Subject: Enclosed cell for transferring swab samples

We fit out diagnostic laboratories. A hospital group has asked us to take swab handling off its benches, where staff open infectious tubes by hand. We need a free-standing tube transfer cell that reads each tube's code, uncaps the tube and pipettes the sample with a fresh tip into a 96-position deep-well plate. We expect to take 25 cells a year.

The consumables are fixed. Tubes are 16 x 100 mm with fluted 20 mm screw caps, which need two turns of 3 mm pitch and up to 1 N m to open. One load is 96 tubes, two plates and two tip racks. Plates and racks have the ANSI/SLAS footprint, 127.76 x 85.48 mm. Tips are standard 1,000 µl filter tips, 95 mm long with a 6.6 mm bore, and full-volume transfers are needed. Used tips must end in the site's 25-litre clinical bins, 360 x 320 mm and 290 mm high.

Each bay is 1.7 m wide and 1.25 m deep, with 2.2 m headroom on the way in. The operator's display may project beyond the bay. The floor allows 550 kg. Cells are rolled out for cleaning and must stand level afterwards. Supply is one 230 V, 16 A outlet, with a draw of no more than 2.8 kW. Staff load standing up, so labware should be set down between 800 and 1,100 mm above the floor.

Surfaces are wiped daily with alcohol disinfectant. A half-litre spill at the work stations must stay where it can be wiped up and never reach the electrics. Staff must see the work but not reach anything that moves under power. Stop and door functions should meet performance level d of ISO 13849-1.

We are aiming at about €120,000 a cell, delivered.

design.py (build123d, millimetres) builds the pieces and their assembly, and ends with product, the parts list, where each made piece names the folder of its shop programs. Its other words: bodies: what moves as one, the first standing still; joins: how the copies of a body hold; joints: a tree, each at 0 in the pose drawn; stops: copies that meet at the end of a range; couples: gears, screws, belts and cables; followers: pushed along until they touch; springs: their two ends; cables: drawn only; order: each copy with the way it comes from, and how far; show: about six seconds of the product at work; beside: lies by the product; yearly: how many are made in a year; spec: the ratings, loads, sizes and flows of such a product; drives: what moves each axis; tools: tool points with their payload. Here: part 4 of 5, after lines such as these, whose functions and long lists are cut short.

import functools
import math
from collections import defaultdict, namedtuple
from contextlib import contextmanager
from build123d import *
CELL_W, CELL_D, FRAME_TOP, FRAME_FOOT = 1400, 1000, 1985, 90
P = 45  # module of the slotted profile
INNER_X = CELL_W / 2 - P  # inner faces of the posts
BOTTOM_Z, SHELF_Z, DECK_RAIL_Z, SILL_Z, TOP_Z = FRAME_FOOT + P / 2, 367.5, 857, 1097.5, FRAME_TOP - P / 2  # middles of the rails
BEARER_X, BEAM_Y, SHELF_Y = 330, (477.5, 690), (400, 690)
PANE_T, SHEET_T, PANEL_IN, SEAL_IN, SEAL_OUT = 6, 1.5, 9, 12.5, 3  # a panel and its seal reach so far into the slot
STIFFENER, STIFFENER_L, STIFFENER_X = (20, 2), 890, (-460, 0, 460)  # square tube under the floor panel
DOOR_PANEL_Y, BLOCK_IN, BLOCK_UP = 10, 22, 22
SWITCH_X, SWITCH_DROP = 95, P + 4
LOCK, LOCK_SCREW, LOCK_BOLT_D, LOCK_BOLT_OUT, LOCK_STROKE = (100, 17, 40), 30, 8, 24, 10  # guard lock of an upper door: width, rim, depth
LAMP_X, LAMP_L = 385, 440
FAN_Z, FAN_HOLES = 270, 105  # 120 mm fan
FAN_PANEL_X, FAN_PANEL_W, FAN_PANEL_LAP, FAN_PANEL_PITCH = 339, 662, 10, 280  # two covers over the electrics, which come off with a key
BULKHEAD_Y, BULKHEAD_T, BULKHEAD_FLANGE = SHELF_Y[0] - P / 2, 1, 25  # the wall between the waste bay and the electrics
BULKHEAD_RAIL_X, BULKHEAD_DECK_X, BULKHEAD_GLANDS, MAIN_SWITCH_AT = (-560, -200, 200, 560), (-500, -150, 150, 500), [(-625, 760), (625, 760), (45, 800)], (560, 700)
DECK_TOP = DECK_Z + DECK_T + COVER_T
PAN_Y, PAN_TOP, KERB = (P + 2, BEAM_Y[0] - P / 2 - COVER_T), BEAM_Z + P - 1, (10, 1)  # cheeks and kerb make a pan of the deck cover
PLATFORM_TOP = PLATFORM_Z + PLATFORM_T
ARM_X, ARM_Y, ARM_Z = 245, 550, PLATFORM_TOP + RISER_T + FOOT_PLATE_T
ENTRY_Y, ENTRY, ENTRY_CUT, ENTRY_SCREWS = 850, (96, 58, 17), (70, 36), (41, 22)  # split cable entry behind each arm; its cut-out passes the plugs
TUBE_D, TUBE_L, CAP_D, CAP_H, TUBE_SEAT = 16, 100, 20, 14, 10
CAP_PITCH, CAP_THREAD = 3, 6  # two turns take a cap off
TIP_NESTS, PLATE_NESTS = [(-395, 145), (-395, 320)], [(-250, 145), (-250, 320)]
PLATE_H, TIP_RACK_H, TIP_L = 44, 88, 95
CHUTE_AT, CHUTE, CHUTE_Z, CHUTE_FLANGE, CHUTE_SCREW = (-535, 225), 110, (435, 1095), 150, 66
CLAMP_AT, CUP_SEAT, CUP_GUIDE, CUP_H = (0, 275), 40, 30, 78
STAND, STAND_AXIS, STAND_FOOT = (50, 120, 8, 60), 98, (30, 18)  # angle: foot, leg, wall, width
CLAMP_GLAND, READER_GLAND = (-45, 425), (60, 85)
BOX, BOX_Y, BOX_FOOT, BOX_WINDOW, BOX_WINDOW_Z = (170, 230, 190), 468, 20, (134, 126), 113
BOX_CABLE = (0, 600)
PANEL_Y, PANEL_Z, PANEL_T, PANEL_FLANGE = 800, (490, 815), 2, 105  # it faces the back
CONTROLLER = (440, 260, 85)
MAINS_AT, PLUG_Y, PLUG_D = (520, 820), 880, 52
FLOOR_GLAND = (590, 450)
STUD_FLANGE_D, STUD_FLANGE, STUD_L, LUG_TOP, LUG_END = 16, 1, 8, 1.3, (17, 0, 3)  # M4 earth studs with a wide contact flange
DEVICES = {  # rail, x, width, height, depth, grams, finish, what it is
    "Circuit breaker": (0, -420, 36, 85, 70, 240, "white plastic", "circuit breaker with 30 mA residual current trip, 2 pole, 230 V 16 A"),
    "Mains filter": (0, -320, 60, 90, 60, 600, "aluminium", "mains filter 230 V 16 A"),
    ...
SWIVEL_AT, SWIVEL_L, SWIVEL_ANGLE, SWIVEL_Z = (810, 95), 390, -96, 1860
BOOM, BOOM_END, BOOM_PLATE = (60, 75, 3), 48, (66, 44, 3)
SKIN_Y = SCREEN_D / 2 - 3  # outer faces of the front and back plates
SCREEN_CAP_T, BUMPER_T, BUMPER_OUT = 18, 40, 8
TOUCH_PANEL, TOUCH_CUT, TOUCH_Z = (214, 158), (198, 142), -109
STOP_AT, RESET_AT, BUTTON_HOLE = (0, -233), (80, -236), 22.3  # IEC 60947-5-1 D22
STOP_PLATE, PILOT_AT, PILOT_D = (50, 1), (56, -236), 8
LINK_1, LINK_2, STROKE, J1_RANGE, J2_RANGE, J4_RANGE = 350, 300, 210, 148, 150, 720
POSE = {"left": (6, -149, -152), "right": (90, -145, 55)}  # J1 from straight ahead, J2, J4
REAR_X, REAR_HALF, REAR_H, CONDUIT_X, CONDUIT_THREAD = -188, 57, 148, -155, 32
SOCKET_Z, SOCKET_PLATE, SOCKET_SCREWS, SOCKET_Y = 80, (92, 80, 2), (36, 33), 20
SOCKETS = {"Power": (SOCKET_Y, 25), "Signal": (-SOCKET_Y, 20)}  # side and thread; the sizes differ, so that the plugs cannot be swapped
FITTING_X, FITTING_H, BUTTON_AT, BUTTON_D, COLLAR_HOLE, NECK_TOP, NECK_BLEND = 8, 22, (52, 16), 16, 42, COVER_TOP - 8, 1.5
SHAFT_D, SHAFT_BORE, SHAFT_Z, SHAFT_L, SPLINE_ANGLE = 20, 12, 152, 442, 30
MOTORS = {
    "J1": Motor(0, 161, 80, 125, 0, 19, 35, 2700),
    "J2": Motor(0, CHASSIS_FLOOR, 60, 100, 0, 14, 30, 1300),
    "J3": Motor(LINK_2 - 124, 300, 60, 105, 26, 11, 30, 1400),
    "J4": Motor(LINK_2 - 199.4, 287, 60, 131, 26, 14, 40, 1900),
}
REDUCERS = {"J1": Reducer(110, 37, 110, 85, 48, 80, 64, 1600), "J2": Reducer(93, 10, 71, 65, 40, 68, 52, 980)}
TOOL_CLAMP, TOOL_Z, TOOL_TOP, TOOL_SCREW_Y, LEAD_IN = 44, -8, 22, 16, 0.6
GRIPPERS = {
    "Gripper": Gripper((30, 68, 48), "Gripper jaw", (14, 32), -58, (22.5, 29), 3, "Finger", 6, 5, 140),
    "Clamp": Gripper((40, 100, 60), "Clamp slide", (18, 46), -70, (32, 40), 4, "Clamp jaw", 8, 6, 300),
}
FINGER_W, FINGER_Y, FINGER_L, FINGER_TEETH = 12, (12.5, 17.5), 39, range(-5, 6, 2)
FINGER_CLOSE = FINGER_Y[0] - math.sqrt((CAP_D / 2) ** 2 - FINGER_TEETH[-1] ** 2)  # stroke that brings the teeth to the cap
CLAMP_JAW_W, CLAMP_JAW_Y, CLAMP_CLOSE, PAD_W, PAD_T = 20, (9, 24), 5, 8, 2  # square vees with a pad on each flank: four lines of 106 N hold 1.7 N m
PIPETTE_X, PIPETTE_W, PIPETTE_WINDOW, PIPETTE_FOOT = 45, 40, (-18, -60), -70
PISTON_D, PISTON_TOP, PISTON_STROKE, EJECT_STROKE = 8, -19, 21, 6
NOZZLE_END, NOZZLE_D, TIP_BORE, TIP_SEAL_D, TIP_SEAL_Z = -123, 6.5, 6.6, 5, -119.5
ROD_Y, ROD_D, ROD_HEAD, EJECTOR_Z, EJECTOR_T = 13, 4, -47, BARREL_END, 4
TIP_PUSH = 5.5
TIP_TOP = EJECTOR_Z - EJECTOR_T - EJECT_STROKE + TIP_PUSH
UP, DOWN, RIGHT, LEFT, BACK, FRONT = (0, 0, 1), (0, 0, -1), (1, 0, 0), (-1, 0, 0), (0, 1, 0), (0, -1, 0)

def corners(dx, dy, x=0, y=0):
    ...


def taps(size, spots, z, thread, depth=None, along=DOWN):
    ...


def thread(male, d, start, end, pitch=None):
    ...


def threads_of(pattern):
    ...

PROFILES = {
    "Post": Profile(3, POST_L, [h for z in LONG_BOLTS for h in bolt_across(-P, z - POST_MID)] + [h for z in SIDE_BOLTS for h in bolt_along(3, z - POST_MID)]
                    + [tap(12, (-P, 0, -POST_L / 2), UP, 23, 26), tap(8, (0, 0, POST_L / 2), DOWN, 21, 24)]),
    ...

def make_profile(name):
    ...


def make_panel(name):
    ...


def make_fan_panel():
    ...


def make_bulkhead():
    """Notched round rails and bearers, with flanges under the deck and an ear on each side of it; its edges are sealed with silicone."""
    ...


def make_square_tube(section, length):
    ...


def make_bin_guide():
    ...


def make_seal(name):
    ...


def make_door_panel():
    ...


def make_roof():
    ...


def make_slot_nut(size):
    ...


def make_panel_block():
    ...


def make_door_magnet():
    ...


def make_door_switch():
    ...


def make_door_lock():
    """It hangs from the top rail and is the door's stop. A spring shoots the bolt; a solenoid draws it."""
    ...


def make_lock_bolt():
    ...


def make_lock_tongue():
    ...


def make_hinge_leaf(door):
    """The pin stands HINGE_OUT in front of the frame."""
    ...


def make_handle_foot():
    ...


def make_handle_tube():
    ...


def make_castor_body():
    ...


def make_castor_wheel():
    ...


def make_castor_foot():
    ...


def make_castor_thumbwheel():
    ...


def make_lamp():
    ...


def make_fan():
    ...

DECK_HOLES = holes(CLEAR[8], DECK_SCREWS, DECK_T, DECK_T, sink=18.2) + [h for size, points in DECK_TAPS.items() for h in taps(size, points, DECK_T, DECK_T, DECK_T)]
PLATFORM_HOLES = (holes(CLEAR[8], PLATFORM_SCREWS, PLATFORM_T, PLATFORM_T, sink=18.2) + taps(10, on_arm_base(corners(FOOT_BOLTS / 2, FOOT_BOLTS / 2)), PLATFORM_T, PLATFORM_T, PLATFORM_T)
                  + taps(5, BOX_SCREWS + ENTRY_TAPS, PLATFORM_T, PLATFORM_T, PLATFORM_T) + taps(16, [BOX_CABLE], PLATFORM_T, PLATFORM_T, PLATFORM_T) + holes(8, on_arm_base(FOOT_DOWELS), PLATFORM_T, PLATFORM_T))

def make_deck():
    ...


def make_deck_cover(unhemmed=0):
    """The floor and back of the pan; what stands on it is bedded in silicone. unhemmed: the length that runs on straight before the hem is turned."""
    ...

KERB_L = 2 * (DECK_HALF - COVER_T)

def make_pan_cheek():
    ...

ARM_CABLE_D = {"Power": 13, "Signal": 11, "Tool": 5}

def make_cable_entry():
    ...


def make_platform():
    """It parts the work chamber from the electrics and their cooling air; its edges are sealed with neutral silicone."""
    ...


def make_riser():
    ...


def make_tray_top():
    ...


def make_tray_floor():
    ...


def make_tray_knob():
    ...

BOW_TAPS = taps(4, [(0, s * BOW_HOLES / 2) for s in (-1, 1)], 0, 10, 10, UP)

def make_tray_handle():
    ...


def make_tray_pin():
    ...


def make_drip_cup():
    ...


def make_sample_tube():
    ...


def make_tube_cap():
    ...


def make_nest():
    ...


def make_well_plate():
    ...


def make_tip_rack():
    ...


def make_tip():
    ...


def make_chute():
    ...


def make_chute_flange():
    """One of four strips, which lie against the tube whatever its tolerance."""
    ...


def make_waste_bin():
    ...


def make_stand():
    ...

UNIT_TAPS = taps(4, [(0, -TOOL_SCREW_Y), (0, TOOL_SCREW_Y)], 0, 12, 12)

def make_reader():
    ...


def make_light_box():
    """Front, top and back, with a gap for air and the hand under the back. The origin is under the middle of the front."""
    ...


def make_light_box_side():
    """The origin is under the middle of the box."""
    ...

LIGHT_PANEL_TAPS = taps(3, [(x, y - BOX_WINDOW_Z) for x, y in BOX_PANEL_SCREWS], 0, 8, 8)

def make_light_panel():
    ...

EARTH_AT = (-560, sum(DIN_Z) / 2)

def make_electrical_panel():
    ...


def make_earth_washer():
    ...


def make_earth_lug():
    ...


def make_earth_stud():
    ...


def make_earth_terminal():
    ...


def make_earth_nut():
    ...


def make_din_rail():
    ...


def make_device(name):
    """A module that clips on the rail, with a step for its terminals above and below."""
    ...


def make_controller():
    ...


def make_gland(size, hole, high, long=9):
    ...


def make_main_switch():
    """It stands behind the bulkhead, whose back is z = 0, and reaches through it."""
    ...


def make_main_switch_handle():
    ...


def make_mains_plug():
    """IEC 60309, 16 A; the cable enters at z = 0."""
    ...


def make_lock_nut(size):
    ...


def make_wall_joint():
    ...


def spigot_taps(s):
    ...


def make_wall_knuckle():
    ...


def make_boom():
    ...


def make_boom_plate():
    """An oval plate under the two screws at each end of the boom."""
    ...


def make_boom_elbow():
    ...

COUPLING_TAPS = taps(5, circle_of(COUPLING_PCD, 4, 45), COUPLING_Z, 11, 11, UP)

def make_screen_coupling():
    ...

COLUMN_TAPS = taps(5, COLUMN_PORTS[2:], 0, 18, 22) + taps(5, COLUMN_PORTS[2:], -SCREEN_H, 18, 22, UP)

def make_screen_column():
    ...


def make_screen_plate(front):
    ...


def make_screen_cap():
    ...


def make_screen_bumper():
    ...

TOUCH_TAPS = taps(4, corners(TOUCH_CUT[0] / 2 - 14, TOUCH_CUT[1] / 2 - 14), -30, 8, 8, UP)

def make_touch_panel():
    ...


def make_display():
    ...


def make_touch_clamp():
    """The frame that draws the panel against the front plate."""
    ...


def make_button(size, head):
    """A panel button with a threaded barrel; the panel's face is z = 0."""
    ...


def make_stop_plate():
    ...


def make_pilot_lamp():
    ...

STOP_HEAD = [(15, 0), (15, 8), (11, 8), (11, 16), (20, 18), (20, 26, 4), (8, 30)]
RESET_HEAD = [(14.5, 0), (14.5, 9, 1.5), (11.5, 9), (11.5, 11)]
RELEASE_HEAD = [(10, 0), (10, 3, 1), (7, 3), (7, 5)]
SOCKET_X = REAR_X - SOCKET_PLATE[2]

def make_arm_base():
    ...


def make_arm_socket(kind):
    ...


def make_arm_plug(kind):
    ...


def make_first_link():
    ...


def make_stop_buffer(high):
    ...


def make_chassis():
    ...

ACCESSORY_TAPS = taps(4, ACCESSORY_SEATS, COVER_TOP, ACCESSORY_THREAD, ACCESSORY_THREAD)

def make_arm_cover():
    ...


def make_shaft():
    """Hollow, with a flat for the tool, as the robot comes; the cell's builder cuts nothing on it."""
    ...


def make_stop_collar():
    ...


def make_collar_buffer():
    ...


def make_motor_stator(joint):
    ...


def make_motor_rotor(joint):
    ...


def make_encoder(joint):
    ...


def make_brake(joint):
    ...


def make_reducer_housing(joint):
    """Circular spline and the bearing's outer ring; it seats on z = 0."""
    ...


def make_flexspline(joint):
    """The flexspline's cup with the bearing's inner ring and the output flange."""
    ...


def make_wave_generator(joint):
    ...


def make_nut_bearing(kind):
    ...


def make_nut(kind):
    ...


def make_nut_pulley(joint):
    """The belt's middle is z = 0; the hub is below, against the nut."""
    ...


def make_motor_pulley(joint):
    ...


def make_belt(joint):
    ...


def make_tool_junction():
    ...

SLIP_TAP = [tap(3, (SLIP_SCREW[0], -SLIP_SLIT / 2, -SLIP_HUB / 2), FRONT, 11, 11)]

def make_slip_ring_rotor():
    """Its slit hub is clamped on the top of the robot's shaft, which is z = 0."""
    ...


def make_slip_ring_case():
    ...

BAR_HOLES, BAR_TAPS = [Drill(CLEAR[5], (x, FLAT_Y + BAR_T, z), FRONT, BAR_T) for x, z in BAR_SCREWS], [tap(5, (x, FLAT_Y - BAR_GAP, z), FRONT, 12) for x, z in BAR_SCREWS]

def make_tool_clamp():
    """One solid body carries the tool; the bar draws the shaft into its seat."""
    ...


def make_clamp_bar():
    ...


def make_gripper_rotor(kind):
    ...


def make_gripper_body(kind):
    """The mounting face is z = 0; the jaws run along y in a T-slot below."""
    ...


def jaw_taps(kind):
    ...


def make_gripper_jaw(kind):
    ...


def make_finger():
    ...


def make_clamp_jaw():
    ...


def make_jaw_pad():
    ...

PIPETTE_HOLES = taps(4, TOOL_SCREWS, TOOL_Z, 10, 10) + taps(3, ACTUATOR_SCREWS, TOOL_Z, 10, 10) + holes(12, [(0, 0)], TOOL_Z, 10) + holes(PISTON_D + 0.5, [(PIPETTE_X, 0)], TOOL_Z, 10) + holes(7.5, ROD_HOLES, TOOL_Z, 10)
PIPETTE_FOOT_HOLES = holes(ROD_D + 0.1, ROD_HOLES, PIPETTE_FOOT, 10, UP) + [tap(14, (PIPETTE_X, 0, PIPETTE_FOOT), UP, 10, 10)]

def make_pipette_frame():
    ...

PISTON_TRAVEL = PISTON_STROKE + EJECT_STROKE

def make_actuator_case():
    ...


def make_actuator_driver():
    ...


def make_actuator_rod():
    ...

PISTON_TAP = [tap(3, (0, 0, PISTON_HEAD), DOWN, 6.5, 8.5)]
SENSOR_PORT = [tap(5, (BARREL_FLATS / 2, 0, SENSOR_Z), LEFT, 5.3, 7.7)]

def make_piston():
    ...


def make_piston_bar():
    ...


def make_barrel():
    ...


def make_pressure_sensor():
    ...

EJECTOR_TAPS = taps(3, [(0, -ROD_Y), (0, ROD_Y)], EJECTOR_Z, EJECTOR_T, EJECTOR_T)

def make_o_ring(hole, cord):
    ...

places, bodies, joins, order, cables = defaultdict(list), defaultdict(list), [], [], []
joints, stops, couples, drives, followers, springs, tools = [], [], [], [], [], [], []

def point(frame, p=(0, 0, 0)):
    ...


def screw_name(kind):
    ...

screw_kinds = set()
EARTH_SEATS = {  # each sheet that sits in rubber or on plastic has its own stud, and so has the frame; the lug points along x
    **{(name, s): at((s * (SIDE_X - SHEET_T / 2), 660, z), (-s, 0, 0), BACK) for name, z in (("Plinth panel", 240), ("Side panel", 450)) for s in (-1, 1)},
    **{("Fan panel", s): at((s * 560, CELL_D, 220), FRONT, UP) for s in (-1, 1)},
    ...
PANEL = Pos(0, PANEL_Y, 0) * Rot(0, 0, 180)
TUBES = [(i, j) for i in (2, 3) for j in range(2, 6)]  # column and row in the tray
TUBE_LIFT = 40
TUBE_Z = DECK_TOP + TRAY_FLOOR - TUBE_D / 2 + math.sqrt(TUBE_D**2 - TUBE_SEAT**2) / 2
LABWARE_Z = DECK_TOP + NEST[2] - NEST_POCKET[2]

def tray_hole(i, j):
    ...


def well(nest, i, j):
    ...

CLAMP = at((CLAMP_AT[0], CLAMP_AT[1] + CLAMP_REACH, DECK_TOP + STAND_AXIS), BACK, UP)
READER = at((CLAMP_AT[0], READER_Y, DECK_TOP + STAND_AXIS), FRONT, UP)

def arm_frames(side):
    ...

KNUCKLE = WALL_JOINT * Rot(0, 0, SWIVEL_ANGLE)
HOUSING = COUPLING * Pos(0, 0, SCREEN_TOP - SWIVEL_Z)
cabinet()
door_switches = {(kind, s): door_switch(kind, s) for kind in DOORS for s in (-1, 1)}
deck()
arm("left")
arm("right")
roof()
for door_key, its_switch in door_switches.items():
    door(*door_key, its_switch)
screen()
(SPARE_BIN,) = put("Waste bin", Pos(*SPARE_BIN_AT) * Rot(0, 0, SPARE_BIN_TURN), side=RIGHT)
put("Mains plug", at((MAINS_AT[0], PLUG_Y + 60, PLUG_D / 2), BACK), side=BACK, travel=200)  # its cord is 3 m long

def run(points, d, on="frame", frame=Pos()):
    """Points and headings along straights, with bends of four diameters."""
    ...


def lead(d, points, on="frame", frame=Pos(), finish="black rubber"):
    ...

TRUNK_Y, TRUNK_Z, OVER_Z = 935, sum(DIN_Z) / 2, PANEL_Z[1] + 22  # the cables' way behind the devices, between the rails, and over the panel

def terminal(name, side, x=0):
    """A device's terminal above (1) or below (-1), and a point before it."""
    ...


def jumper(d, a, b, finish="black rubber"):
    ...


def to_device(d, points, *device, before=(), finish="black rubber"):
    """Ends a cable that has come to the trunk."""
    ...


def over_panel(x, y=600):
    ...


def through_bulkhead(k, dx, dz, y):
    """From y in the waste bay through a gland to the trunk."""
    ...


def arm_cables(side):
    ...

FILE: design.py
def cabinet_cables():
    (x, y), (u, z), back = MAINS_AT, MAIN_SWITCH_AT, BULKHEAD_Y + 60
    lead(10, [(x, PLUG_Y + 60, PLUG_D / 2), (x, y, PLUG_D / 2), (x, y, 250), (u, back + 60, 250), (u, back + 60, z - 15), (u, back, z - 15)])
    (x, y, _), end = terminal("Circuit breaker", 1)
    lead(10, [(u, back, z + 15), (u, back + 60, z + 15), (u, 620, OVER_Z), (u, y, OVER_Z), (x, y, OVER_Z), end])
    for a, b in ((("Circuit breaker", -1), ("Mains filter", -1, -15)), (("Mains filter", 1, 15), ("Contactor A", 1)), (("Contactor A", -1, 12), ("Contactor B", -1, -12)), (("Mains filter", 1, -15), ("Power supply", 1))):
        jumper(6, a, b)
    jumper(6, ("Power supply", -1), ("Terminal block", -1, -70), "blue rubber")
    for k, (name, x) in enumerate((("Sample computer", 0), ("Ethernet switch", 0), ("Safety controller", -80))):
        jumper(4, ("Terminal block", -1, 10 * k - 56), (name, 1, x), "blue rubber")
    for k, name in enumerate(("Contactor A", "Contactor B")):  # coil and mirror contact
        jumper(5, (name, -1, 12 * (2 * k - 1)), ("Safety controller", 1, 8 * k - 70), "blue rubber")
    for a, b in ((("Terminal block", -1, -28), ("Contactor A", -1, 0)), (("Contactor A", 1, 16), ("Contactor B", 1, -19)), (("Contactor B", -1, 0), ("Terminal block", -1, 50))):  # the tools' 24 V, through the third poles
        jumper(3, a, b, "blue rubber")
    jumper(4, ("Terminal block", -1, 58), ("Sample computer", 1, 40), "grey rubber")  # the tools' data
    jumper(5, ("Sample computer", -1), ("Ethernet switch", -1, -8), "grey rubber")
    jumper(5, ("Ethernet switch", -1, 8), ("Safety controller", -1), "grey rubber")
    back, high = sum(SHELF_Y) / 2 + CONTROLLER[1] / 2, SHELF_Z + P / 2 + CONTROLLER[2] / 2
    for s in (-1, 1):
        for (kind, (y, _)), finish in zip(SOCKETS.items(), ("orange rubber", "black rubber")):
            x, plug, rise = s * ARM_X + y, ARM_Y - SOCKET_X + 52, PANEL_Y - 60
            lead(ARM_CABLE_D[kind], [(x, back, high), (x, rise, high), (x, rise, 860), (x, ENTRY_Y, 980), (x, ENTRY_Y, ARM_Z + SOCKET_Z), (x, plug, ARM_Z + SOCKET_Z)], finish=finish)
        for d, x, z, device, finish in ((4, 60, 580, ("Terminal block", -1, 72 + 4 * s), "blue rubber"), (7, 100, 700, ("Contactor B", 1, 8 * s), "black rubber"), (5, 140, 580, ("Ethernet switch", 1, 14 * s), "grey rubber"),
                                        (4, 180, 580, ("Safety controller", 1, 4 * s - 48), "yellow rubber"), (4, 200, 580, ("Terminal block", -1, 2 * s - 11), "green rubber")):
            to_device(d, [(s * (ARM_X + x), back, high), (s * (ARM_X + x), TRUNK_Y, high), (s * (ARM_X + x), TRUNK_Y, z)], *device, finish=finish)
        fan, slot, k = s * FAN_PANEL_X, s * (INNER_X + 8), (s + 1) // 2
        to_device(3, [(fan, CELL_D - 20, FAN_Z + 60), (fan, CELL_D - 20, 370), (fan, TRUNK_Y, 370), (fan, TRUNK_Y, 560)], "Terminal block", -1, 4 * s)
        for y, dx, start, device in ((1.5 * P, 3.5, [(s * (LAMP_X + LAMP_L / 2 - 20), 1.5 * P, TOP_Z)], ("Terminal block", -1, 20 + 4 * s)),
                                     (2.5 * P, -3.5, [(s * SWITCH_X, P + LOCK[2], TOP_Z - 12), (s * SWITCH_X, 2.5 * P, TOP_Z - 12)], ("Safety controller", 1, 4 * s - 28))):
            to_device(4, [*start, (slot, y, start[-1][2]), (slot, y, 800), *through_bulkhead(k, dx, 2, y)], *device)  # down a slot of the post
        to_device(4, [(s * SWITCH_X, P + 20, 820), (s * SWITCH_X, 150, 820), *through_bulkhead(2, 3.5 * s, -2, 280)], "Safety controller", 1, 4 * s - 8)
    axis = DECK_TOP + STAND_AXIS
    (x, y), (u, v) = CLAMP_GLAND, READER_GLAND
    to_device(5, [point(CLAMP), point(CLAMP, (0, 0, 32)), (x, y, axis - 35), *over_panel(x, y)], "Safety controller", 1, 20)
    to_device(5, [point(READER), point(READER, (0, 0, 32)), (u, v, axis - 30), (u, v, 850), *through_bulkhead(2, 0, 3, 200)], "Ethernet switch", 1, -7)
    (x, y), z = BOX_CABLE, PLATFORM_TOP + BOX_WINDOW_Z
    to_device(4, [(x, BOX_Y + SHEET_T + 12, z), (x, y, z), *over_panel(x, y)], "Terminal block", -1, 40)


def earth_cables():
    green, (along, _, over), (x0, z0) = "green rubber", LUG_END, EARTH_AT
    jumper(4, ("Circuit breaker", 1, 12), ("Terminal block", 1, -77), green)  # the cord's earth core, which passes switch and breaker by
    jumper(4, ("Mains filter", 1, 0), ("Terminal block", 1, -72), green)
    jumper(4, ("Power supply", 1, 20), ("Terminal block", 1, -67), green)
    (x, y, z), end = terminal("Terminal block", -1, -20)
    lead(4, [end, (x, y, z), (-x0 - 90, y, z), point(PANEL, (x0 + 50, -over, z0)), point(PANEL, (x0 + along, -over, z0))], finish=green)
    for k, ((name, s), seat) in enumerate(EARTH_SEATS.items()):
        points, on_door = [point(seat * Pos(0, 0, STUD_FLANGE), p) for p in (LUG_END, (40, 0, over), (70, 0, 65))], []
        x, y, z = points[-1]
        if name == "Door panel":  # a loop hangs beside the hinge
            on_door = run([*points, (x + s * 40, y, z - 20), (x + s * 40, y, z - 40)], 3, f"lower {'right' if s > 0 else 'left'} door")
            points = [(s * (INNER_X - 15), 100, z) for z in (470, 620)] + through_bulkhead((s + 1) // 2, 0, -4, 130)
        else:
            points += [(x, TRUNK_Y, z - 30 * (name == "Back wall") + 30 * (name == "Fan panel")), (x, TRUNK_Y, 790 + 3 * k)]
        to_device(3, points, "Terminal block", 1, 11 * k - 58, before=on_door, finish=green)


def screen_cables():
    behind, (x, y), middle = 36 - SKIN_Y, FLOOR_GLAND, BOOM[1] / 2 + 6
    lead(3, [(RESET_AT[0], behind, RESET_AT[1]), (RESET_AT[0], 10, RESET_AT[1]), (STOP_AT[0] + 5, 10, STOP_AT[1]), (STOP_AT[0] + 5, behind - STOP_PLATE[1], STOP_AT[1])], "screen", HOUSING)
    lead(3, [(PILOT_AT[0], 16 - SKIN_Y, PILOT_AT[1]), (PILOT_AT[0], 18, PILOT_AT[1]), (RESET_AT[0] + 5, 18, RESET_AT[1]), (RESET_AT[0] + 5, behind, RESET_AT[1])], "screen", HOUSING)
    for s, start, device in ((-1, (behind - STOP_PLATE[1], STOP_AT[1]), ("Safety controller", 1, 50)), (1, (30 - SKIN_Y, TOUCH_Z), ("Ethernet switch", 1, 7))):
        e, slot = 2.8 * s, CELL_W / 2 - 8
        housing = run([(e, *start), (e, 22, start[1]), (e, 22, -60), (e, 0, -20), (e, 0, SCREEN_CAP_T)], 5, "screen", HOUSING)
        boom = run([(SWIVEL_L, e, 8), (SWIVEL_L, e, middle), (0, e, middle), (0, e, 14)], 5, "screen arm", KNUCKLE)
        post = [(SWIVEL_AT[0] + e, SWIVEL_AT[1], SWIVEL_Z - 50), (SWIVEL_AT[0] + e, SWIVEL_AT[1], SWIVEL_Z - 90 + e), (slot + 30, 1.5 * P, SWIVEL_Z - 120 + 2 * e), (slot + e / 2, 1.5 * P, SWIVEL_Z - 150 + 3 * e), (slot, 1.5 * P + 2 * e, SWIVEL_Z - 260),
                (slot, 1.5 * P + 2 * e, 320), (slot, 1.5 * P, 250 + 8 * e), (slot + 20, 1.5 * P, 190 + 8 * e), (slot + 20, y + e, 50), (x, y + e, 50), (x, y + e, 300), (x, TRUNK_Y + e, 300), (x, TRUNK_Y + e, 560)]
        to_device(5, post, *device, before=housing + boom, finish="grey rubber")


arm_cables("left")
arm_cables("right")
cabinet_cables()
earth_cables()
screen_cables()


def over(side, spot, heading, offset=0):
    """J1, J2 and J4 that bring a tool over a spot; it stands offset from the shaft, toward heading (from straight ahead)."""
    target = (arm_frames(side)[0].inverse() * Pos(*spot)).position
    x, y = target.X - offset * math.cos(math.radians(heading)), target.Y - offset * math.sin(math.radians(heading))
    elbow = -math.acos((x * x + y * y - LINK_1**2 - LINK_2**2) / (2 * LINK_1 * LINK_2))
    j1, j2 = math.degrees(math.atan2(y, x) - math.atan2(LINK_2 * math.sin(elbow), LINK_1 + LINK_2 * math.cos(elbow))), math.degrees(elbow)
    return {f"{side} {name}": round(angle - drawn, 3) for name, angle, drawn in zip(("J1", "J2", "J4"), (j1, j2, heading - j1 - j2), POSE[side])}


for each in joints:  # the pipette has room for its whole stroke and turn over the chute
    if each["name"] in ("left J3", "left J4"):
        each["after"] = {name: angle for name, angle in over("left", CHUTE_AT, -450, 28).items() if name != each["name"]}

TIP_END, FINGER_END = ARM_Z + SHAFT_Z + TIP_TOP - TIP_L, ARM_Z + SHAFT_Z + TOOL_Z + GRIPPERS["Gripper"].jaw_z - FINGER_L
AT_CAP, AT_NEXT_TUBE = round(TUBE_Z + TUBE_L - 10 - FINGER_END), over("right", tray_hole(*TUBES[0]), 0)
show = [
    {"move": {**over("left", CLAMP_AT, -225, PIPETTE_X), **AT_NEXT_TUBE, "tube clamp": CLAMP_CLOSE, "piston": PISTON_STROKE}, "seconds": 1.2},
    {"move": {"left J3": DECK_TOP + CUP_SEAT + 45 - TIP_END, "right J3": AT_CAP}, "seconds": 0.7},
    {"move": {"piston": 0, "gripper": round(FINGER_CLOSE, 2)}, "seconds": 0.6},
    {"move": {"left J3": 0, "right J3": AT_CAP + TUBE_LIFT, "next tube": TUBE_LIFT}, "seconds": 0.7},
    {"move": {**over("left", well(PLATE_NESTS[0], 3, 6), -360, PIPETTE_X), "right J4": AT_NEXT_TUBE["right J4"] - 360, "tube clamp": 0}, "seconds": 1.1},
    {"move": {"left J3": LABWARE_Z + 20 - TIP_END}, "seconds": 0.5},
    {"move": {"piston": PISTON_STROKE, "right J4": AT_NEXT_TUBE["right J4"] + 360}, "seconds": 0.7},
    {"move": {"left J3": 0, "right J3": AT_CAP, "next tube": 0}, "seconds": 0.6},
    {"move": {**over("left", CHUTE_AT, -450, PIPETTE_X), "gripper": 0}, "seconds": 0.9},
    {"move": {"left J3": -60, "right J3": 0}, "seconds": 0.5},
    {"move": {"piston": PISTON_TRAVEL, "tip": TIP_PUSH}, "seconds": 0.4},
    {"move": {"left J3": 0, "screen arm": 90}, "seconds": 0.7},
    {"move": {"left door lock": LOCK_STROKE, "right door lock": LOCK_STROKE}, "seconds": 0.2},  # only once the arms stand still
    {"move": {"upper left door": 110, "upper right door": 110}, "seconds": 1},
]
for step in show:
    step["move"] |= {name.replace("J4", "slip ring"): -angle for name, angle in step["move"].items() if name.endswith("J4")}

# ================================================================ pieces
def copies(name, shape):
    return [where * shape for where in places[name]]


def made(material, finish, tapped=(), **more):
    planned = threads_of(tapped) + more.pop("threads", [])
    return {"material": material, "finish": finish, **({"threads": planned} if planned else {}), **more}


def bought(what, finish=None, material=None, grams=None, **more):
    return {"bought": what, **{k: v for k, v in (("finish", finish), ("material", material), ("grams", grams)) if v}, **more}


def stud(d, z0, z1):
    return [thread(True, d, (0, 0, z0), (0, 0, z1))]


def tapped(d, z0, z1):
    return [thread(False, d, (0, 0, z0), (0, 0, z1))]


EXTRUDED, BILLET, STRONG, BENDING, STAINLESS, TURNING = "aluminium 6063-T6", "aluminium 6061-T6", "aluminium 7075-T6", "aluminium 5052-H32", "stainless steel 304", "stainless steel 303"
YELLOW, BLACK, PALE = "#e3d019 paint", "#17181a paint", "#c9cac6 paint"
ROBOT_UNIT = "catalogue SCARA robot, FANUC SR-6iA class: four axes, reach 650, stroke 210, payload 6 kg, 230 V; complete with its servo drives, absolute encoders, strain wave reducers and ball screw spline"
GRIPPER_UNIT = "parallel gripper with servo motor 24 V 0.3 A, built-in driver with RS-485, encoder, self-locking gearbox and rack and pinion, 140 N, 2 x 5 mm"
CLAMP_UNIT = "parallel gripper with servo motor 24 V 0.6 A, built-in driver, encoder, self-locking gearbox and rack and pinion, 300 N, 2 x 6 mm"
ACTUATOR_UNIT = "captive linear stepper actuator NEMA 11, 24 V 0.5 A, lead screw 1 mm, 60 N, with encoder and built-in driver with RS-485 and a 0 to 10 V sensor input"
SLIP_RING_UNIT = "slip ring, 6 circuits 24 V 2 A, 500 rpm, with clamp hub for a 20 mm shaft"
LOCK_UNIT = "guard locking door switch, 2600 N, locked by spring, freed by a 24 V 0.3 A solenoid or a key, two channels"
CASTOR_UNIT, HINGE_UNIT, HANDLE_UNIT = "levelling castor, 250 kg, M12 stem", "profile hinge 45", "tubular handle 190"
WALL_UNIT, ELBOW_UNIT = "support arm wall joint with friction brake and stops", "support arm elbow coupling with friction brake and stops"
TOUCH_UNIT = "7 inch touch panel 24 V 6 W"

pieces = {
    "Post": made(EXTRUDED, "aluminium", PROFILES["Post"].holes),
    "Long rail": made(EXTRUDED, "aluminium", PROFILES["Long rail"].holes),
    "Top rail": made(EXTRUDED, "aluminium", PROFILES["Top rail"].holes),
    "Bottom rail": made(EXTRUDED, "aluminium", PROFILES["Bottom rail"].holes),
    "Deck rail": made(EXTRUDED, "aluminium", PROFILES["Deck rail"].holes),
    "Platform beam": made(EXTRUDED, "aluminium", PROFILES["Platform beam"].holes),
    "Cross bearer": made(EXTRUDED, "aluminium", PROFILES["Cross bearer"].holes),
    "Mullion": made(EXTRUDED, "aluminium", PROFILES["Mullion"].holes),
    "Side rail": made(EXTRUDED, "aluminium", PROFILES["Side rail"].holes),
    "Shelf side rail": made(EXTRUDED, "aluminium", PROFILES["Shelf side rail"].holes),
    "Sill": made(EXTRUDED, "aluminium", PROFILES["Sill"].holes),
    "Upper door stile": made(EXTRUDED, "aluminium", PROFILES["Upper door stile"].holes),
    "Upper door rail": made(EXTRUDED, "aluminium", PROFILES["Upper door rail"].holes),
    "Lower door stile": made(EXTRUDED, "aluminium", PROFILES["Lower door stile"].holes),
    "Lower door rail": made(EXTRUDED, "aluminium", PROFILES["Lower door rail"].holes),
    "Door pane": made("PC", "clear"),
    "Door pane seal": bought("panel seal for slot 10 and 6 mm sheet, length for the door pane", "black rubber", "rubber EPDM"),
    "Side pane": made("PC", "clear"),
    "Side pane seal": bought("panel seal for slot 10 and 6 mm sheet, length for the side pane", "black rubber", "rubber EPDM"),
    "Side panel": made(STAINLESS, "stainless steel"),
    "Side panel seal": bought("panel seal for slot 10 and 1.5 mm sheet, length for the side panel", "black rubber", "rubber EPDM"),
    "Plinth panel": made(STAINLESS, "stainless steel"),
    "Plinth panel seal": bought("panel seal for slot 10 and 1.5 mm sheet, length for the plinth panel", "black rubber", "rubber EPDM"),
    "Back wall": made(STAINLESS, "stainless steel"),
    "Back wall seal": bought("panel seal for slot 10 and 1.5 mm sheet, length for the back wall", "black rubber", "rubber EPDM"),
    "Fan panel": made(STAINLESS, "stainless steel"),
    "Bulkhead": made(STAINLESS, "stainless steel"),
    "Bin guide": made(STAINLESS, "stainless steel"),
    "Floor panel": made(STAINLESS, "stainless steel"),
    "Floor panel seal": bought("panel seal for slot 10 and 1.5 mm sheet, length for the floor panel", "black rubber", "rubber EPDM"),
    "Floor stiffener": made(STAINLESS, "stainless steel"),
    "Door panel": made(STAINLESS, "stainless steel"),
    "Roof": made(BENDING, "aluminium"),
    "Slot nut M6": bought("hammer nut M6 for slot 10", "zinc steel", "steel", threads=tapped(6, -0.5, -9)),
    "Slot nut M8": bought("hammer nut M8 for slot 10", "zinc steel", "steel", threads=tapped(8, -0.5, -9)),
    "Panel block": bought("twist-lock panel block clip for slot 10", "grey plastic", "PA6-GF30", threads=[thread(False, 6, (0, DOOR_PANEL_Y - P / 2, BLOCK_IN), (0, P / 2 - DOOR_PANEL_Y, BLOCK_IN))]),
    "Door magnet": bought("coded actuator magnet, twist-lock clip for slot 10", "black plastic", "PA6-GF30", 4),
    "Door switch": bought("coded safety door switch 24 V, two channels, with magnetic catch of 50 N", "black plastic", "PBT-GF30", 80),
    "Door lock": bought(LOCK_UNIT, "black plastic", "PBT-GF30", 450),
    "Door lock bolt": bought(LOCK_UNIT, "steel", "steel"),
    "Lock tongue": bought("coded tongue for a guard lock", "stainless steel", STAINLESS),
    "Hinge frame leaf": bought(HINGE_UNIT, "aluminium", "zinc"),
    "Hinge door leaf": bought(HINGE_UNIT, "aluminium", "zinc"),
    "Handle foot": bought(HANDLE_UNIT, "black plastic", "PA6-GF30"),
    "Handle tube": bought(HANDLE_UNIT, "aluminium", BILLET),
    "Castor body": bought(CASTOR_UNIT, "#dcd9cc paint", "aluminium A380", 600, threads=stud(12, FRAME_FOOT, FRAME_FOOT + 14)),
    "Castor wheel": bought(CASTOR_UNIT, "black plastic", "PA6"),
    "Castor foot": bought(CASTOR_UNIT, "black rubber", "steel", 150),
    "Castor thumbwheel": bought(CASTOR_UNIT, "#6e1512 plastic", "PA6"),
    "Lamp": bought("LED bar lamp 24 V 8 W", "white plastic", "PC", 280),
    "Fan": bought("fan 120 x 38, 24 V 5 W", "black plastic", "PBT-GF30", 250, threads=threads_of(taps(4, corners(FAN_HOLES / 2, FAN_HOLES / 2), 0, 12, 12, UP))),
    "Deck": made(BILLET, "aluminium", DECK_HOLES),
    "Deck cover": made(STAINLESS, "stainless steel"),
    "Pan cheek": made(STAINLESS, "stainless steel"),
    "Pan kerb": made(STAINLESS, "stainless steel"),
    "Platform": made(BILLET, "aluminium", PLATFORM_HOLES),
    "Riser": made(BILLET, "aluminium"),
    "Tray top": made(STAINLESS, "stainless steel"),
    "Tray floor": made(STAINLESS, "stainless steel"),
    "Tray knob": bought("knob 24 with M4 stud", "stainless steel", STAINLESS, threads=stud(4, 0, -8)),
    "Tray handle": bought("bow handle 96 x 35, tapped M4", "stainless steel", STAINLESS, threads=threads_of(BOW_TAPS)),
    "Tray pin": made(TURNING, "stainless steel", threads=stud(8, -2.8, -13)),
    "Drip cup": made(TURNING, "stainless steel", threads=stud(8, -2.8, -13)),
    "Sample tube": bought("swab tube 16 x 100", "#c9cde0 plastic", "PP", 12, threads=[thread(True, TUBE_D, (0, 0, TUBE_L), (0, 0, TUBE_L - CAP_THREAD), CAP_PITCH)], prop=True),
    "Opened tube": bought("swab tube 16 x 100, uncapped", "#c9cde0 plastic", "PP", 12, prop=True),
    "Tube cap": bought("screw cap for swab tube 16", "#2438b0 plastic", "PP", threads=[thread(False, TUBE_D, (0, 0, 0), (0, 0, -CAP_THREAD), CAP_PITCH)], prop=True),
    "Nest": made("acetal (POM)", "black plastic"),
    "Deep-well plate": bought("96 deep-well plate, ANSI/SLAS", "white plastic", "PP", 100, prop=True),
    "Tip rack": bought("rack for 96 filter tips, ANSI/SLAS", "#b9dc3c plastic", "PP", prop=True),
    "Fitted tip": bought("filter tip 1000 ul, in use", "#6f7fd6 plastic", "PP"),
    "Pipette tip": bought("filter tip 1000 ul", "#6f7fd6 plastic", "PP", prop=True),
    "Tip chute": made(STAINLESS, "stainless steel"),
    "Chute flange": made(STAINLESS, "stainless steel"),
    "Waste bin": bought("clinical waste bin 25 l", "#e0cc14 plastic", "PP", 1000, prop=True),
    "Stand": made(EXTRUDED, "aluminium"),
    "Barcode reader": bought("1D and 2D code reader 24 V 4 W", "black paint", "aluminium A380", 140, threads=threads_of(UNIT_TAPS)),
    "Light box": made("steel DC01", BLACK),
    "Light box side": made("steel DC01", BLACK),
    "Light panel": bought("LED light panel 24 V 6 W", "white plastic", "acrylic", 300, threads=threads_of(LIGHT_PANEL_TAPS)),
    "Electrical panel": made("galvanised steel DX51D", "zinc steel"),
    "DIN rail": bought("DIN rail 35 x 7.5 x 1000", "zinc steel", "steel"),
    "Circuit breaker": bought(DEVICES["Circuit breaker"][7] + ", with DIN rail clip", DEVICES["Circuit breaker"][6], "PC-ABS V0", DEVICES["Circuit breaker"][5]),
    "Mains filter": bought(DEVICES["Mains filter"][7] + ", with DIN rail clip", DEVICES["Mains filter"][6], "PC-ABS V0", DEVICES["Mains filter"][5]),
    "Contactor A": bought(DEVICES["Contactor A"][7] + ", with DIN rail clip", DEVICES["Contactor A"][6], "PC-ABS V0", DEVICES["Contactor A"][5]),
    "Contactor B": bought(DEVICES["Contactor B"][7] + ", with DIN rail clip", DEVICES["Contactor B"][6], "PC-ABS V0", DEVICES["Contactor B"][5]),
    "Power supply": bought(DEVICES["Power supply"][7] + ", with DIN rail clip", DEVICES["Power supply"][6], "PC-ABS V0", DEVICES["Power supply"][5]),
    "Terminal block": bought(DEVICES["Terminal block"][7] + ", with DIN rail clip", DEVICES["Terminal block"][6], "PC-ABS V0", DEVICES["Terminal block"][5]),
    "Sample computer": bought(DEVICES["Sample computer"][7] + ", with DIN rail clip", DEVICES["Sample computer"][6], "PC-ABS V0", DEVICES["Sample computer"][5]),
    "Ethernet switch": bought(DEVICES["Ethernet switch"][7] + ", with DIN rail clip", DEVICES["Ethernet switch"][6], "PC-ABS V0", DEVICES["Ethernet switch"][5]),
    "Safety controller": bought(DEVICES["Safety controller"][7] + ", with DIN rail clip", DEVICES["Safety controller"][6], "PC-ABS V0", DEVICES["Safety controller"][5]),
    "Earth lock washer": bought("toothed lock washer M4", "zinc steel", "spring steel"),
    "Earth lug": bought("ring lug M4 for 2.5 mm2 earth wire", "tin", "copper"),
    "Earth stud": bought("earthing weld stud M4 x 8 with 16 mm flange", "stainless steel", STAINLESS, threads=stud(4, STUD_FLANGE, STUD_L)),
    "Earth terminal": bought("earthing terminal with M4 stud, toothed twist-lock clip for slot 10", "zinc steel", "steel", threads=stud(4, STUD_FLANGE, STUD_L)),
    "Earth nut": bought("ISO4032 M4"),
    "Mains plug": bought("mains plug IEC 60309, 230 V 16 A, with cord grip", "blue plastic", "PA6", 120),
    "Main switch": bought("main switch, 2 pole, 230 V 25 A, 22 mm centre fixing", "black plastic", "PA6", 130, threads=stud(22, 0, 10)),
    "Main switch handle": bought("padlockable rotary handle, IP65, 22 mm centre fixing", "#b3261a plastic", "PA6", 70, threads=tapped(22, BULKHEAD_T, 12)),
    "Arm controller": bought("four-axis robot controller, sold with the robot, with servo drivers, 1 A brake output and safe monitoring of zones, speed and standstill, 230 V 1200 W, logic 24 V 30 W", "dark grey paint", "steel", 9000),
    "Cable gland M25": bought("split cable gland M25 with strain relief", "black plastic", "PA6", threads=stud(25, 0, -9)),
    "Cable gland M16": bought("split cable gland M16 with strain relief", "black plastic", "PA6", threads=stud(16, 0, -9)),
    "Cable entry": bought("split cable entry frame with three grommets and strain relief", "black plastic", "PA6"),
    "Lock nut M8": bought("lock nut M8", "black plastic", "PA6", threads=tapped(8, 0, 4)),
    "Lock nut M22": bought("lock nut M22", "black plastic", "PA6", threads=tapped(22, 0, 4)),
    "Lock nut M25": bought("lock nut M25", "black plastic", "PA6", threads=tapped(25, 0, 4)),
    "Wall joint": bought(WALL_UNIT, "#2a2b2c paint", "aluminium A380", 1100),
    "Wall knuckle": bought(WALL_UNIT, "#2a2b2c paint", "aluminium A380", 800, threads=threads_of(spigot_taps(1))),
    "Boom": made(EXTRUDED, PALE),
    "Boom plate": made(BENDING, PALE),
    "Boom elbow": bought(ELBOW_UNIT, "#2a2b2c paint", "aluminium A380", 950, threads=threads_of(spigot_taps(-1))),
    "Screen coupling": bought(ELBOW_UNIT, "#2a2b2c paint", "aluminium A380", 400, threads=threads_of(COUPLING_TAPS)),
    "Screen column": made(EXTRUDED, PALE, COLUMN_TAPS),
    "Screen front": made(BENDING, "aluminium"),
    "Screen back": made(BENDING, "aluminium"),
    "Screen cap": made(BILLET, BLACK),
    "Screen bumper": made("HDPE", "#d6c41a plastic"),
    "Touch panel": bought(TOUCH_UNIT, "#4b545e plastic", "PC-ABS V0", 700, threads=threads_of(TOUCH_TAPS)),
    "Display": bought(TOUCH_UNIT, "#e6f1fb plastic", "glass", 60),
    "Touch panel clamp": bought("mounting frame for 7 inch touch panel", "zinc steel", "steel", 300),
    "Emergency stop button": bought("emergency stop button 22 mm, two NC contacts, 24 V", "#b3261a plastic", "PA6", 60, threads=stud(22, 0, -10)),
    "Stop backing plate": bought("yellow backing plate 50 for a 22 mm stop", "#e0a814 plastic", "PC"),
    "Pilot lamp": bought("LED pilot lamp 8 mm, 24 V 20 mA", "black plastic", "PC", 4, threads=stud(PILOT_D, 0, -10)),
    "Reset button": bought("push button 22 mm, 24 V", "#d9dbd0 plastic", "PA6", 35, threads=stud(22, 0, -10)),
    # One purchase an arm, of about 25 kg: the pieces from here to the belts are the parts of that unit
    "Arm base": bought(ROBOT_UNIT, BLACK, "aluminium A380", 4350),
    "First link": bought(ROBOT_UNIT, YELLOW, "aluminium A380", 3600),
    "Chassis": bought(ROBOT_UNIT, YELLOW, "aluminium A380", 4050),
    "Arm cover": bought(ROBOT_UNIT, "#e3d019 plastic", "ABS", 570, threads=threads_of(ACCESSORY_TAPS)),
    "Ball screw spline shaft": bought(ROBOT_UNIT, "chrome", "hardened shaft steel"),
    "Stop collar": bought(ROBOT_UNIT, "blackened steel", "steel"),
    "Collar buffer": bought(ROBOT_UNIT, "black rubber", "TPU"),
    "J1 stop buffer": bought(ROBOT_UNIT, "black rubber", "steel", 20),
    "J2 stop buffer": bought(ROBOT_UNIT, "black rubber", "steel", 20),
    "Power socket": bought(ROBOT_UNIT, "nickel", "zinc", 60),
    "Signal socket": bought(ROBOT_UNIT, "nickel", "zinc", 40),
    "Conduit fitting": bought(ROBOT_UNIT, "black plastic", "PA6"),
    "Brake release button": bought(ROBOT_UNIT, "black plastic", "PA6", 12),
    "J1 motor stator": bought(ROBOT_UNIT, "black paint", "steel", MOTORS["J1"].grams * 0.7),
    "J1 motor rotor": bought(ROBOT_UNIT, "steel", "steel", MOTORS["J1"].grams * 0.25),
    "J1 encoder": bought(ROBOT_UNIT, "#b3261a plastic", "PBT-GF30", MOTORS["J1"].grams * 0.05),
    "J2 motor stator": bought(ROBOT_UNIT, "black paint", "steel", MOTORS["J2"].grams * 0.7),
    "J2 motor rotor": bought(ROBOT_UNIT, "steel", "steel", MOTORS["J2"].grams * 0.25),
    "J2 encoder": bought(ROBOT_UNIT, "#b3261a plastic", "PBT-GF30", MOTORS["J2"].grams * 0.05),
    "J3 motor stator": bought(ROBOT_UNIT, "black paint", "steel", MOTORS["J3"].grams * 0.5),
    "J3 motor rotor": bought(ROBOT_UNIT, "steel", "steel", MOTORS["J3"].grams * 0.25),
    "J3 encoder": bought(ROBOT_UNIT, "#b3261a plastic", "PBT-GF30", MOTORS["J3"].grams * 0.05),
    "J4 motor stator": bought(ROBOT_UNIT, "black paint", "steel", MOTORS["J4"].grams * 0.55),
    "J4 motor rotor": bought(ROBOT_UNIT, "steel", "steel", MOTORS["J4"].grams * 0.25),
    "J4 encoder": bought(ROBOT_UNIT, "#b3261a plastic", "PBT-GF30", MOTORS["J4"].grams * 0.05),
    "J3 brake": bought(ROBOT_UNIT, "steel", "steel", MOTORS["J3"].grams * 0.2),
    "J4 brake": bought(ROBOT_UNIT, "steel", "steel", MOTORS["J4"].grams * 0.15),
    "J1 reducer housing": bought(ROBOT_UNIT, "steel", "steel", REDUCERS["J1"].grams * 0.45),
    "J1 flexspline": bought(ROBOT_UNIT, "steel", "steel", REDUCERS["J1"].grams * 0.43),
    "J1 wave generator": bought(ROBOT_UNIT, "steel", "steel", REDUCERS["J1"].grams * 0.12),
    "J2 reducer housing": bought(ROBOT_UNIT, "steel", "steel", REDUCERS["J2"].grams * 0.45),
    "J2 flexspline": bought(ROBOT_UNIT, "steel", "steel", REDUCERS["J2"].grams * 0.43),
    "J2 wave generator": bought(ROBOT_UNIT, "steel", "steel", REDUCERS["J2"].grams * 0.12),
    "Spline nut bearing": bought(ROBOT_UNIT, "steel", "steel"),
    "Spline nut": bought(ROBOT_UNIT, "steel", "steel"),
    "Screw nut bearing": bought(ROBOT_UNIT, "steel", "steel"),
    "Screw nut": bought(ROBOT_UNIT, "steel", "steel"),
    "Nut pulley": bought(ROBOT_UNIT, "aluminium", BILLET),
    "Wide nut pulley": bought(ROBOT_UNIT, "aluminium", BILLET),
    "Motor pulley": bought(ROBOT_UNIT, "aluminium", BILLET),
    "Wide motor pulley": bought(ROBOT_UNIT, "aluminium", BILLET),
    "J3 belt": bought(ROBOT_UNIT, "black rubber", "rubber CR"),
    "J4 belt": bought(ROBOT_UNIT, "black rubber", "rubber CR"),
    "Power plug": bought("keyed circular plug with locking clip, 17 pins, 250 V 16 A", "nickel", "zinc", 80),
    "Signal plug": bought("keyed circular plug with locking clip, 26 pins, 60 V 2 A", "nickel", "zinc", 55),
    "Tool junction": bought("passive junction box with two keyed M12 connectors, 4 pins, 24 V 4 A", "black plastic", "zinc", 60),
    "Slip ring rotor": bought(SLIP_RING_UNIT, "stainless steel", BILLET, threads=threads_of(SLIP_TAP)),
    "Slip ring case": bought(SLIP_RING_UNIT, "black paint", BILLET),
    "Tool clamp": made(BILLET, "aluminium", BAR_TAPS),
    "Clamp bar": made(STAINLESS, "stainless steel"),
    "Gripper body": bought(GRIPPER_UNIT, "#8f97a3 paint", BILLET, 280, threads=threads_of(UNIT_TAPS)),
    "Gripper rotor": bought(GRIPPER_UNIT, "steel", "steel"),
    "Gripper jaw": bought(GRIPPER_UNIT, "steel", "steel", threads=threads_of(jaw_taps("Gripper"))),
    "Clamp body": bought(CLAMP_UNIT, "#8f97a3 paint", BILLET, 650, threads=threads_of(UNIT_TAPS)),
    "Clamp rotor": bought(CLAMP_UNIT, "steel", "steel"),
    "Clamp slide": bought(CLAMP_UNIT, "steel", "steel", threads=threads_of(jaw_taps("Clamp"))),
    "Finger": made(STRONG, "aluminium"),
    "Clamp jaw": made(STRONG, "aluminium"),
    "Jaw pad": made("rubber NBR", "black rubber"),
    "Pipette frame": made(BILLET, "aluminium", PIPETTE_HOLES + PIPETTE_FOOT_HOLES),
    "Actuator case": bought(ACTUATOR_UNIT, "black paint", "steel", 170),
    "Actuator driver": bought(ACTUATOR_UNIT, "black plastic", "PC-ABS V0", 25),
    "Actuator rod": bought(ACTUATOR_UNIT, "stainless steel", TURNING, threads=stud(3, PISTON_TOP, PISTON_TOP - 9)),
    "Piston": made(TURNING, "stainless steel", PISTON_TAP),
    "Piston bar": made(STAINLESS, "stainless steel"),
    "Barrel": made(TURNING, "stainless steel", SENSOR_PORT, threads=stud(14, PIPETTE_WINDOW[1], PIPETTE_FOOT + 2)),
    "Piston seal": bought("ORING 8x1"),
    "Nozzle seal": bought("ORING 5x1"),
    "Sensor seal": bought("ORING 5x1"),
    "Pressure sensor": bought("pressure sensor M5, 24 V, 100 mbar, 0 to 10 V", "stainless steel", TURNING, 8, threads=stud(5, 0, -4)),
    "Ejector rod": bought("shoulder screw 4 x 65, M3", "stainless steel", TURNING, threads=stud(3, EJECTOR_Z, EJECTOR_Z - EJECTOR_T)),
    "Ejector plate": made(STAINLESS, "stainless steel", EJECTOR_TAPS),
    "Ejector spring": made(STAINLESS, "stainless steel"),
    "Base dowel": bought("ISO2338 8x50"),
    "Tool dowel": bought("ISO2338 3x10"),
    "Clinch nut": bought("CLINCH M4"),
    **{screw_name(kind): {"bought": kind} for kind in sorted(screw_kinds)},
}
for piece_name, entry in pieces.items():
    if "bought" not in entry:
        entry["folder"] = piece_name.lower().replace(" ", "_")


if __name__ == "__main__":
    assembly = Compound(children=[
        *copies("Post", make_profile("Post")),  # Post
        *copies("Long rail", make_profile("Long rail")),  # Long rail
        *copies("Top rail", make_profile("Top rail")),  # Top rail
        *copies("Bottom rail", make_profile("Bottom rail")),  # Bottom rail
        *copies("Deck rail", make_profile("Deck rail")),  # Deck rail
        *copies("Platform beam", make_profile("Platform beam")),  # Platform beam
        *copies("Cross bearer", make_profile("Cross bearer")),  # Cross bearer
        *copies("Mullion", make_profile("Mullion")),  # Mullion
        *copies("Side rail", make_profile("Side rail")),  # Side rail
        *copies("Shelf side rail", make_profile("Shelf side rail")),  # Shelf side rail
        *copies("Sill", make_profile("Sill")),  # Sill
        *copies("Upper door stile", make_profile("Upper door stile")),  # Upper door stile
        *copies("Upper door rail", make_profile("Upper door rail")),  # Upper door rail
        *copies("Lower door stile", make_profile("Lower door stile")),  # Lower door stile
        *copies("Lower door rail", make_profile("Lower door rail")),  # Lower door rail
        *copies("Door pane", make_panel("Door pane")),  # Door pane
        *copies("Door pane seal", make_seal("Door pane")),  # Door pane seal
        *copies("Side pane", make_panel("Side pane")),  # Side pane
        *copies("Side pane seal", make_seal("Side pane")),  # Side pane seal
        *copies("Side panel", make_panel("Side panel")),  # Side panel
        *copies("Side panel seal", make_seal("Side panel")),  # Side panel seal
        *copies("Plinth panel", make_panel("Plinth panel")),  # Plinth panel
        *copies("Plinth panel seal", make_seal("Plinth panel")),  # Plinth panel seal
        *copies("Back wall", make_panel("Back wall")),  # Back wall
        *copies("Back wall seal", make_seal("Back wall")),  # Back wall seal
        *copies("Fan panel", make_fan_panel()),  # Fan panel
        *copies("Bulkhead", make_bulkhead()),  # Bulkhead
        *copies("Bin guide", make_bin_guide()),  # Bin guide
        *copies("Floor panel", make_panel("Floor panel")),  # Floor panel
        *copies("Floor panel seal", make_seal("Floor panel")),  # Floor panel seal
        *copies("Floor stiffener", make_square_tube(STIFFENER, STIFFENER_L)),  # Floor stiffener
        *copies("Door panel", make_door_panel()),  # Door panel
        *copies("Roof", make_roof()),  # Roof
        *copies("Slot nut M6", make_slot_nut(6)),  # Slot nut M6
        *copies("Slot nut M8", make_slot_nut(8)),  # Slot nut M8
        *copies("Panel block", make_panel_block()),  # Panel block
        *copies("Door magnet", make_door_magnet()),  # Door magnet
        *copies("Door switch", make_door_switch()),  # Door switch
        *copies("Door lock", make_door_lock()),  # Door lock
        *copies("Door lock bolt", make_lock_bolt()),  # Door lock bolt
        *copies("Lock tongue", make_lock_tongue()),  # Lock tongue
        *copies("Hinge frame leaf", make_hinge_leaf(False)),  # Hinge frame leaf
        *copies("Hinge door leaf", make_hinge_leaf(True)),  # Hinge door leaf
        *copies("Handle foot", make_handle_foot()),  # Handle foot

        *copies("Handle tube", make_handle_tube()),  # Handle tube
        *copies("Castor body", make_castor_body()),  # Castor body
        *copies("Castor wheel", make_castor_wheel()),  # Castor wheel
        *copies("Castor foot", make_castor_foot()),  # Castor foot
        *copies("Castor thumbwheel", make_castor_thumbwheel()),  # Castor thumbwheel
        *copies("Lamp", make_lamp()),  # Lamp
        *copies("Fan", make_fan()),  # Fan
        *copies("Deck", make_deck()),  # Deck
        *copies("Deck cover", make_deck_cover()),  # Deck cover
        *copies("Pan cheek", make_pan_cheek()),  # Pan cheek
        *copies("Pan kerb", make_square_tube(KERB, KERB_L)),  # Pan kerb
        *copies("Platform", make_platform()),  # Platform
        *copies("Riser", make_riser()),  # Riser
        *copies("Tray top", make_tray_top()),  # Tray top
        *copies("Tray floor", make_tray_floor()),  # Tray floor
        *copies("Tray knob", make_tray_knob()),  # Tray knob
        *copies("Tray handle", make_tray_handle()),  # Tray handle
        *copies("Tray pin", make_tray_pin()),  # Tray pin
        *copies("Drip cup", make_drip_cup()),  # Drip cup
        *copies("Sample tube", make_sample_tube()),  # Sample tube
        *copies("Opened tube", make_sample_tube()),  # Opened tube
        *copies("Tube cap", make_tube_cap()),  # Tube cap
        *copies("Nest", make_nest()),  # Nest
        *copies("Deep-well plate", make_well_plate()),  # Deep-well plate
        *copies("Tip rack", make_tip_rack()),  # Tip rack
        *copies("Fitted tip", make_tip()),  # Fitted tip
        *copies("Pipette tip", make_tip()),  # Pipette tip
        *copies("Tip chute", make_chute()),  # Tip chute
        *copies("Chute flange", make_chute_flange()),  # Chute flange
        *copies("Waste bin", make_waste_bin()),  # Waste bin
        *copies("Stand", make_stand()),  # Stand
        *copies("Barcode reader", make_reader()),  # Barcode reader
        *copies("Light box", make_light_box()),  # Light box
        *copies("Light box side", make_light_box_side()),  # Light box side
        *copies("Light panel", make_light_panel()),  # Light panel
        *copies("Electrical panel", make_electrical_panel()),  # Electrical panel
        *copies("DIN rail", make_din_rail()),  # DIN rail
        *copies("Circuit breaker", make_device("Circuit breaker")),  # Circuit breaker
        *copies("Mains filter", make_device("Mains filter")),  # Mains filter
        *copies("Contactor A", make_device("Contactor A")),  # Contactor A
        *copies("Contactor B", make_device("Contactor B")),  # Contactor B
        *copies("Power supply", make_device("Power supply")),  # Power supply
        *copies("Terminal block", make_device("Terminal block")),  # Terminal block
        *copies("Sample computer", make_device("Sample computer")),  # Sample computer
        *copies("Ethernet switch", make_device("Ethernet switch")),  # Ethernet switch
        *copies("Safety controller", make_device("Safety controller")),  # Safety controller
        *copies("Earth lock washer", make_earth_washer()),  # Earth lock washer
        *copies("Earth lug", make_earth_lug()),  # Earth lug
        *copies("Earth stud", make_earth_stud()),  # Earth stud
        *copies("Earth terminal", make_earth_terminal()),  # Earth terminal
        *copies("Earth nut", make_earth_nut()),  # Earth nut
        *copies("Mains plug", make_mains_plug()),  # Mains plug
        *copies("Main switch", make_main_switch()),  # Main switch
        *copies("Main switch handle", make_main_switch_handle()),  # Main switch handle
        *copies("Arm controller", make_controller()),  # Arm controller
        *copies("Cable gland M25", make_gland(25, 14, 22)),  # Cable gland M25
        *copies("Cable gland M16", make_gland(16, 8, 16)),  # Cable gland M16
        *copies("Cable entry", make_cable_entry()),  # Cable entry
        *copies("Conduit fitting", make_gland(CONDUIT_THREAD, 28.5, FITTING_H)),  # Conduit fitting
        *copies("Lock nut M8", make_lock_nut(8)),  # Lock nut M8
        *copies("Lock nut M22", make_lock_nut(22)),  # Lock nut M22
        *copies("Lock nut M25", make_lock_nut(25)),  # Lock nut M25
        *copies("Wall joint", make_wall_joint()),  # Wall joint
        *copies("Wall knuckle", make_wall_knuckle()),  # Wall knuckle
        *copies("Boom", make_boom()),  # Boom
        *copies("Boom plate", make_boom_plate()),  # Boom plate
        *copies("Boom elbow", make_boom_elbow()),  # Boom elbow
        *copies("Screen coupling", make_screen_coupling()),  # Screen coupling
        *copies("Screen column", make_screen_column()),  # Screen column
        *copies("Screen front", make_screen_plate(True)),  # Screen front
        *copies("Screen back", make_screen_plate(False)),  # Screen back
        *copies("Screen cap", make_screen_cap()),  # Screen cap
        *copies("Screen bumper", make_screen_bumper()),  # Screen bumper
        *copies("Touch panel", make_touch_panel()),  # Touch panel
        *copies("Display", make_display()),  # Display
        *copies("Touch panel clamp", make_touch_clamp()),  # Touch panel clamp
        *copies("Emergency stop button", make_button(22, STOP_HEAD)),  # Emergency stop button
        *copies("Stop backing plate", make_stop_plate()),  # Stop backing plate
        *copies("Pilot lamp", make_pilot_lamp()),  # Pilot lamp
        *copies("Reset button", make_button(22, RESET_HEAD)),  # Reset button
        *copies("Brake release button", make_button(BUTTON_D, RELEASE_HEAD)),  # Brake release button
        *copies("Arm base", make_arm_base()),  # Arm base
        *copies("Power socket", make_arm_socket("Power")),  # Power socket
        *copies("Signal socket", make_arm_socket("Signal")),  # Signal socket
        *copies("Power plug", make_arm_plug("Power")),  # Power plug
        *copies("Signal plug", make_arm_plug("Signal")),  # Signal plug
        *copies("J1 motor stator", make_motor_stator("J1")),  # J1 motor stator
        *copies("J1 motor rotor", make_motor_rotor("J1")),  # J1 motor rotor
        *copies("J1 encoder", make_encoder("J1")),  # J1 encoder
        *copies("J2 motor stator", make_motor_stator("J2")),  # J2 motor stator
        *copies("J2 motor rotor", make_motor_rotor("J2")),  # J2 motor rotor
        *copies("J2 encoder", make_encoder("J2")),  # J2 encoder
        *copies("J3 motor stator", make_motor_stator("J3")),  # J3 motor stator
        *copies("J3 motor rotor", make_motor_rotor("J3")),  # J3 motor rotor
        *copies("J3 encoder", make_encoder("J3")),  # J3 encoder
        *copies("J4 motor stator", make_motor_stator("J4")),  # J4 motor stator
        *copies("J4 motor rotor", make_motor_rotor("J4")),  # J4 motor rotor
        *copies("J4 encoder", make_encoder("J4")),  # J4 encoder
        *copies("J3 brake", make_brake("J3")),  # J3 brake
        *copies("J4 brake", make_brake("J4")),  # J4 brake
        *copies("J1 reducer housing", make_reducer_housing("J1")),  # J1 reducer housing
        *copies("J1 flexspline", make_flexspline("J1")),  # J1 flexspline
        *copies("J1 wave generator", make_wave_generator("J1")),  # J1 wave generator
        *copies("J1 stop buffer", make_stop_buffer(18)),  # J1 stop buffer
        *copies("J2 reducer housing", make_reducer_housing("J2")),  # J2 reducer housing
        *copies("J2 flexspline", make_flexspline("J2")),  # J2 flexspline
        *copies("J2 wave generator", make_wave_generator("J2")),  # J2 wave generator
        *copies("J2 stop buffer", make_stop_buffer(16)),  # J2 stop buffer
        *copies("First link", make_first_link()),  # First link
        *copies("Chassis", make_chassis()),  # Chassis
        *copies("Arm cover", make_arm_cover()),  # Arm cover
        *copies("Spline nut bearing", make_nut_bearing("Spline")),  # Spline nut bearing
        *copies("Spline nut", make_nut("Spline")),  # Spline nut
        *copies("Screw nut bearing", make_nut_bearing("Screw")),  # Screw nut bearing
        *copies("Screw nut", make_nut("Screw")),  # Screw nut
        *copies("Ball screw spline shaft", make_shaft()),  # Ball screw spline shaft
        *copies("Stop collar", make_stop_collar()),  # Stop collar
        *copies("Collar buffer", make_collar_buffer()),  # Collar buffer
        *copies("Tool junction", make_tool_junction()),  # Tool junction
        *copies("Slip ring rotor", make_slip_ring_rotor()),  # Slip ring rotor
        *copies("Slip ring case", make_slip_ring_case()),  # Slip ring case
        *copies("Nut pulley", make_nut_pulley("J3")),  # Nut pulley
        *copies("Wide nut pulley", make_nut_pulley("J4")),  # Wide nut pulley
        *copies("Motor pulley", make_motor_pulley("J3")),  # Motor pulley
        *copies("Wide motor pulley", make_motor_pulley("J4")),  # Wide motor pulley
        *copies("J3 belt", make_belt("J3")),  # J3 belt
        *copies("J4 belt", make_belt("J4")),  # J4 belt
        *copies("Tool clamp", make_tool_clamp()),  # Tool clamp
        *copies("Clamp bar", make_clamp_bar()),  # Clamp bar
        *copies("Gripper body", make_gripper_body("Gripper")),  # Gripper body
        *copies("Gripper rotor", make_gripper_rotor("Gripper")),  # Gripper rotor
        *copies("Gripper jaw", make_gripper_jaw("Gripper")),  # Gripper jaw
        *copies("Clamp body", make_gripper_body("Clamp")),  # Clamp body
        *copies("Clamp rotor", make_gripper_rotor("Clamp")),  # Clamp rotor
        *copies("Clamp slide", make_gripper_jaw("Clamp")),  # Clamp slide
        *copies("Finger", make_finger()),  # Finger
        *copies("Clamp jaw", make_clamp_jaw()),  # Clamp jaw
        *copies("Jaw pad", make_jaw_pad()),  # Jaw pad
        *copies("Pipette frame", make_pipette_frame()),  # Pipette frame
        *copies("Actuator case", make_actuator_case()),  # Actuator case
        *copies("Actuator driver", make_actuator_driver()),  # Actuator driver
        *copies("Actuator rod", make_actuator_rod()),  # Actuator rod
        *copies("Piston", make_piston()),  # Piston
        *copies("Piston bar", make_piston_bar()),  # Piston bar
        *copies("Barrel", make_barrel()),  # Barrel
        *copies("Piston seal", make_o_ring(PISTON_D, 1)),  # Piston seal
        *copies("Nozzle seal", make_o_ring(TIP_SEAL_D, 1)),  # Nozzle seal
        *copies("Sensor seal", make_o_ring(5, 1)),  # Sensor seal
        *copies("Pressure sensor", make_pressure_sensor()),  # Pressure sensor
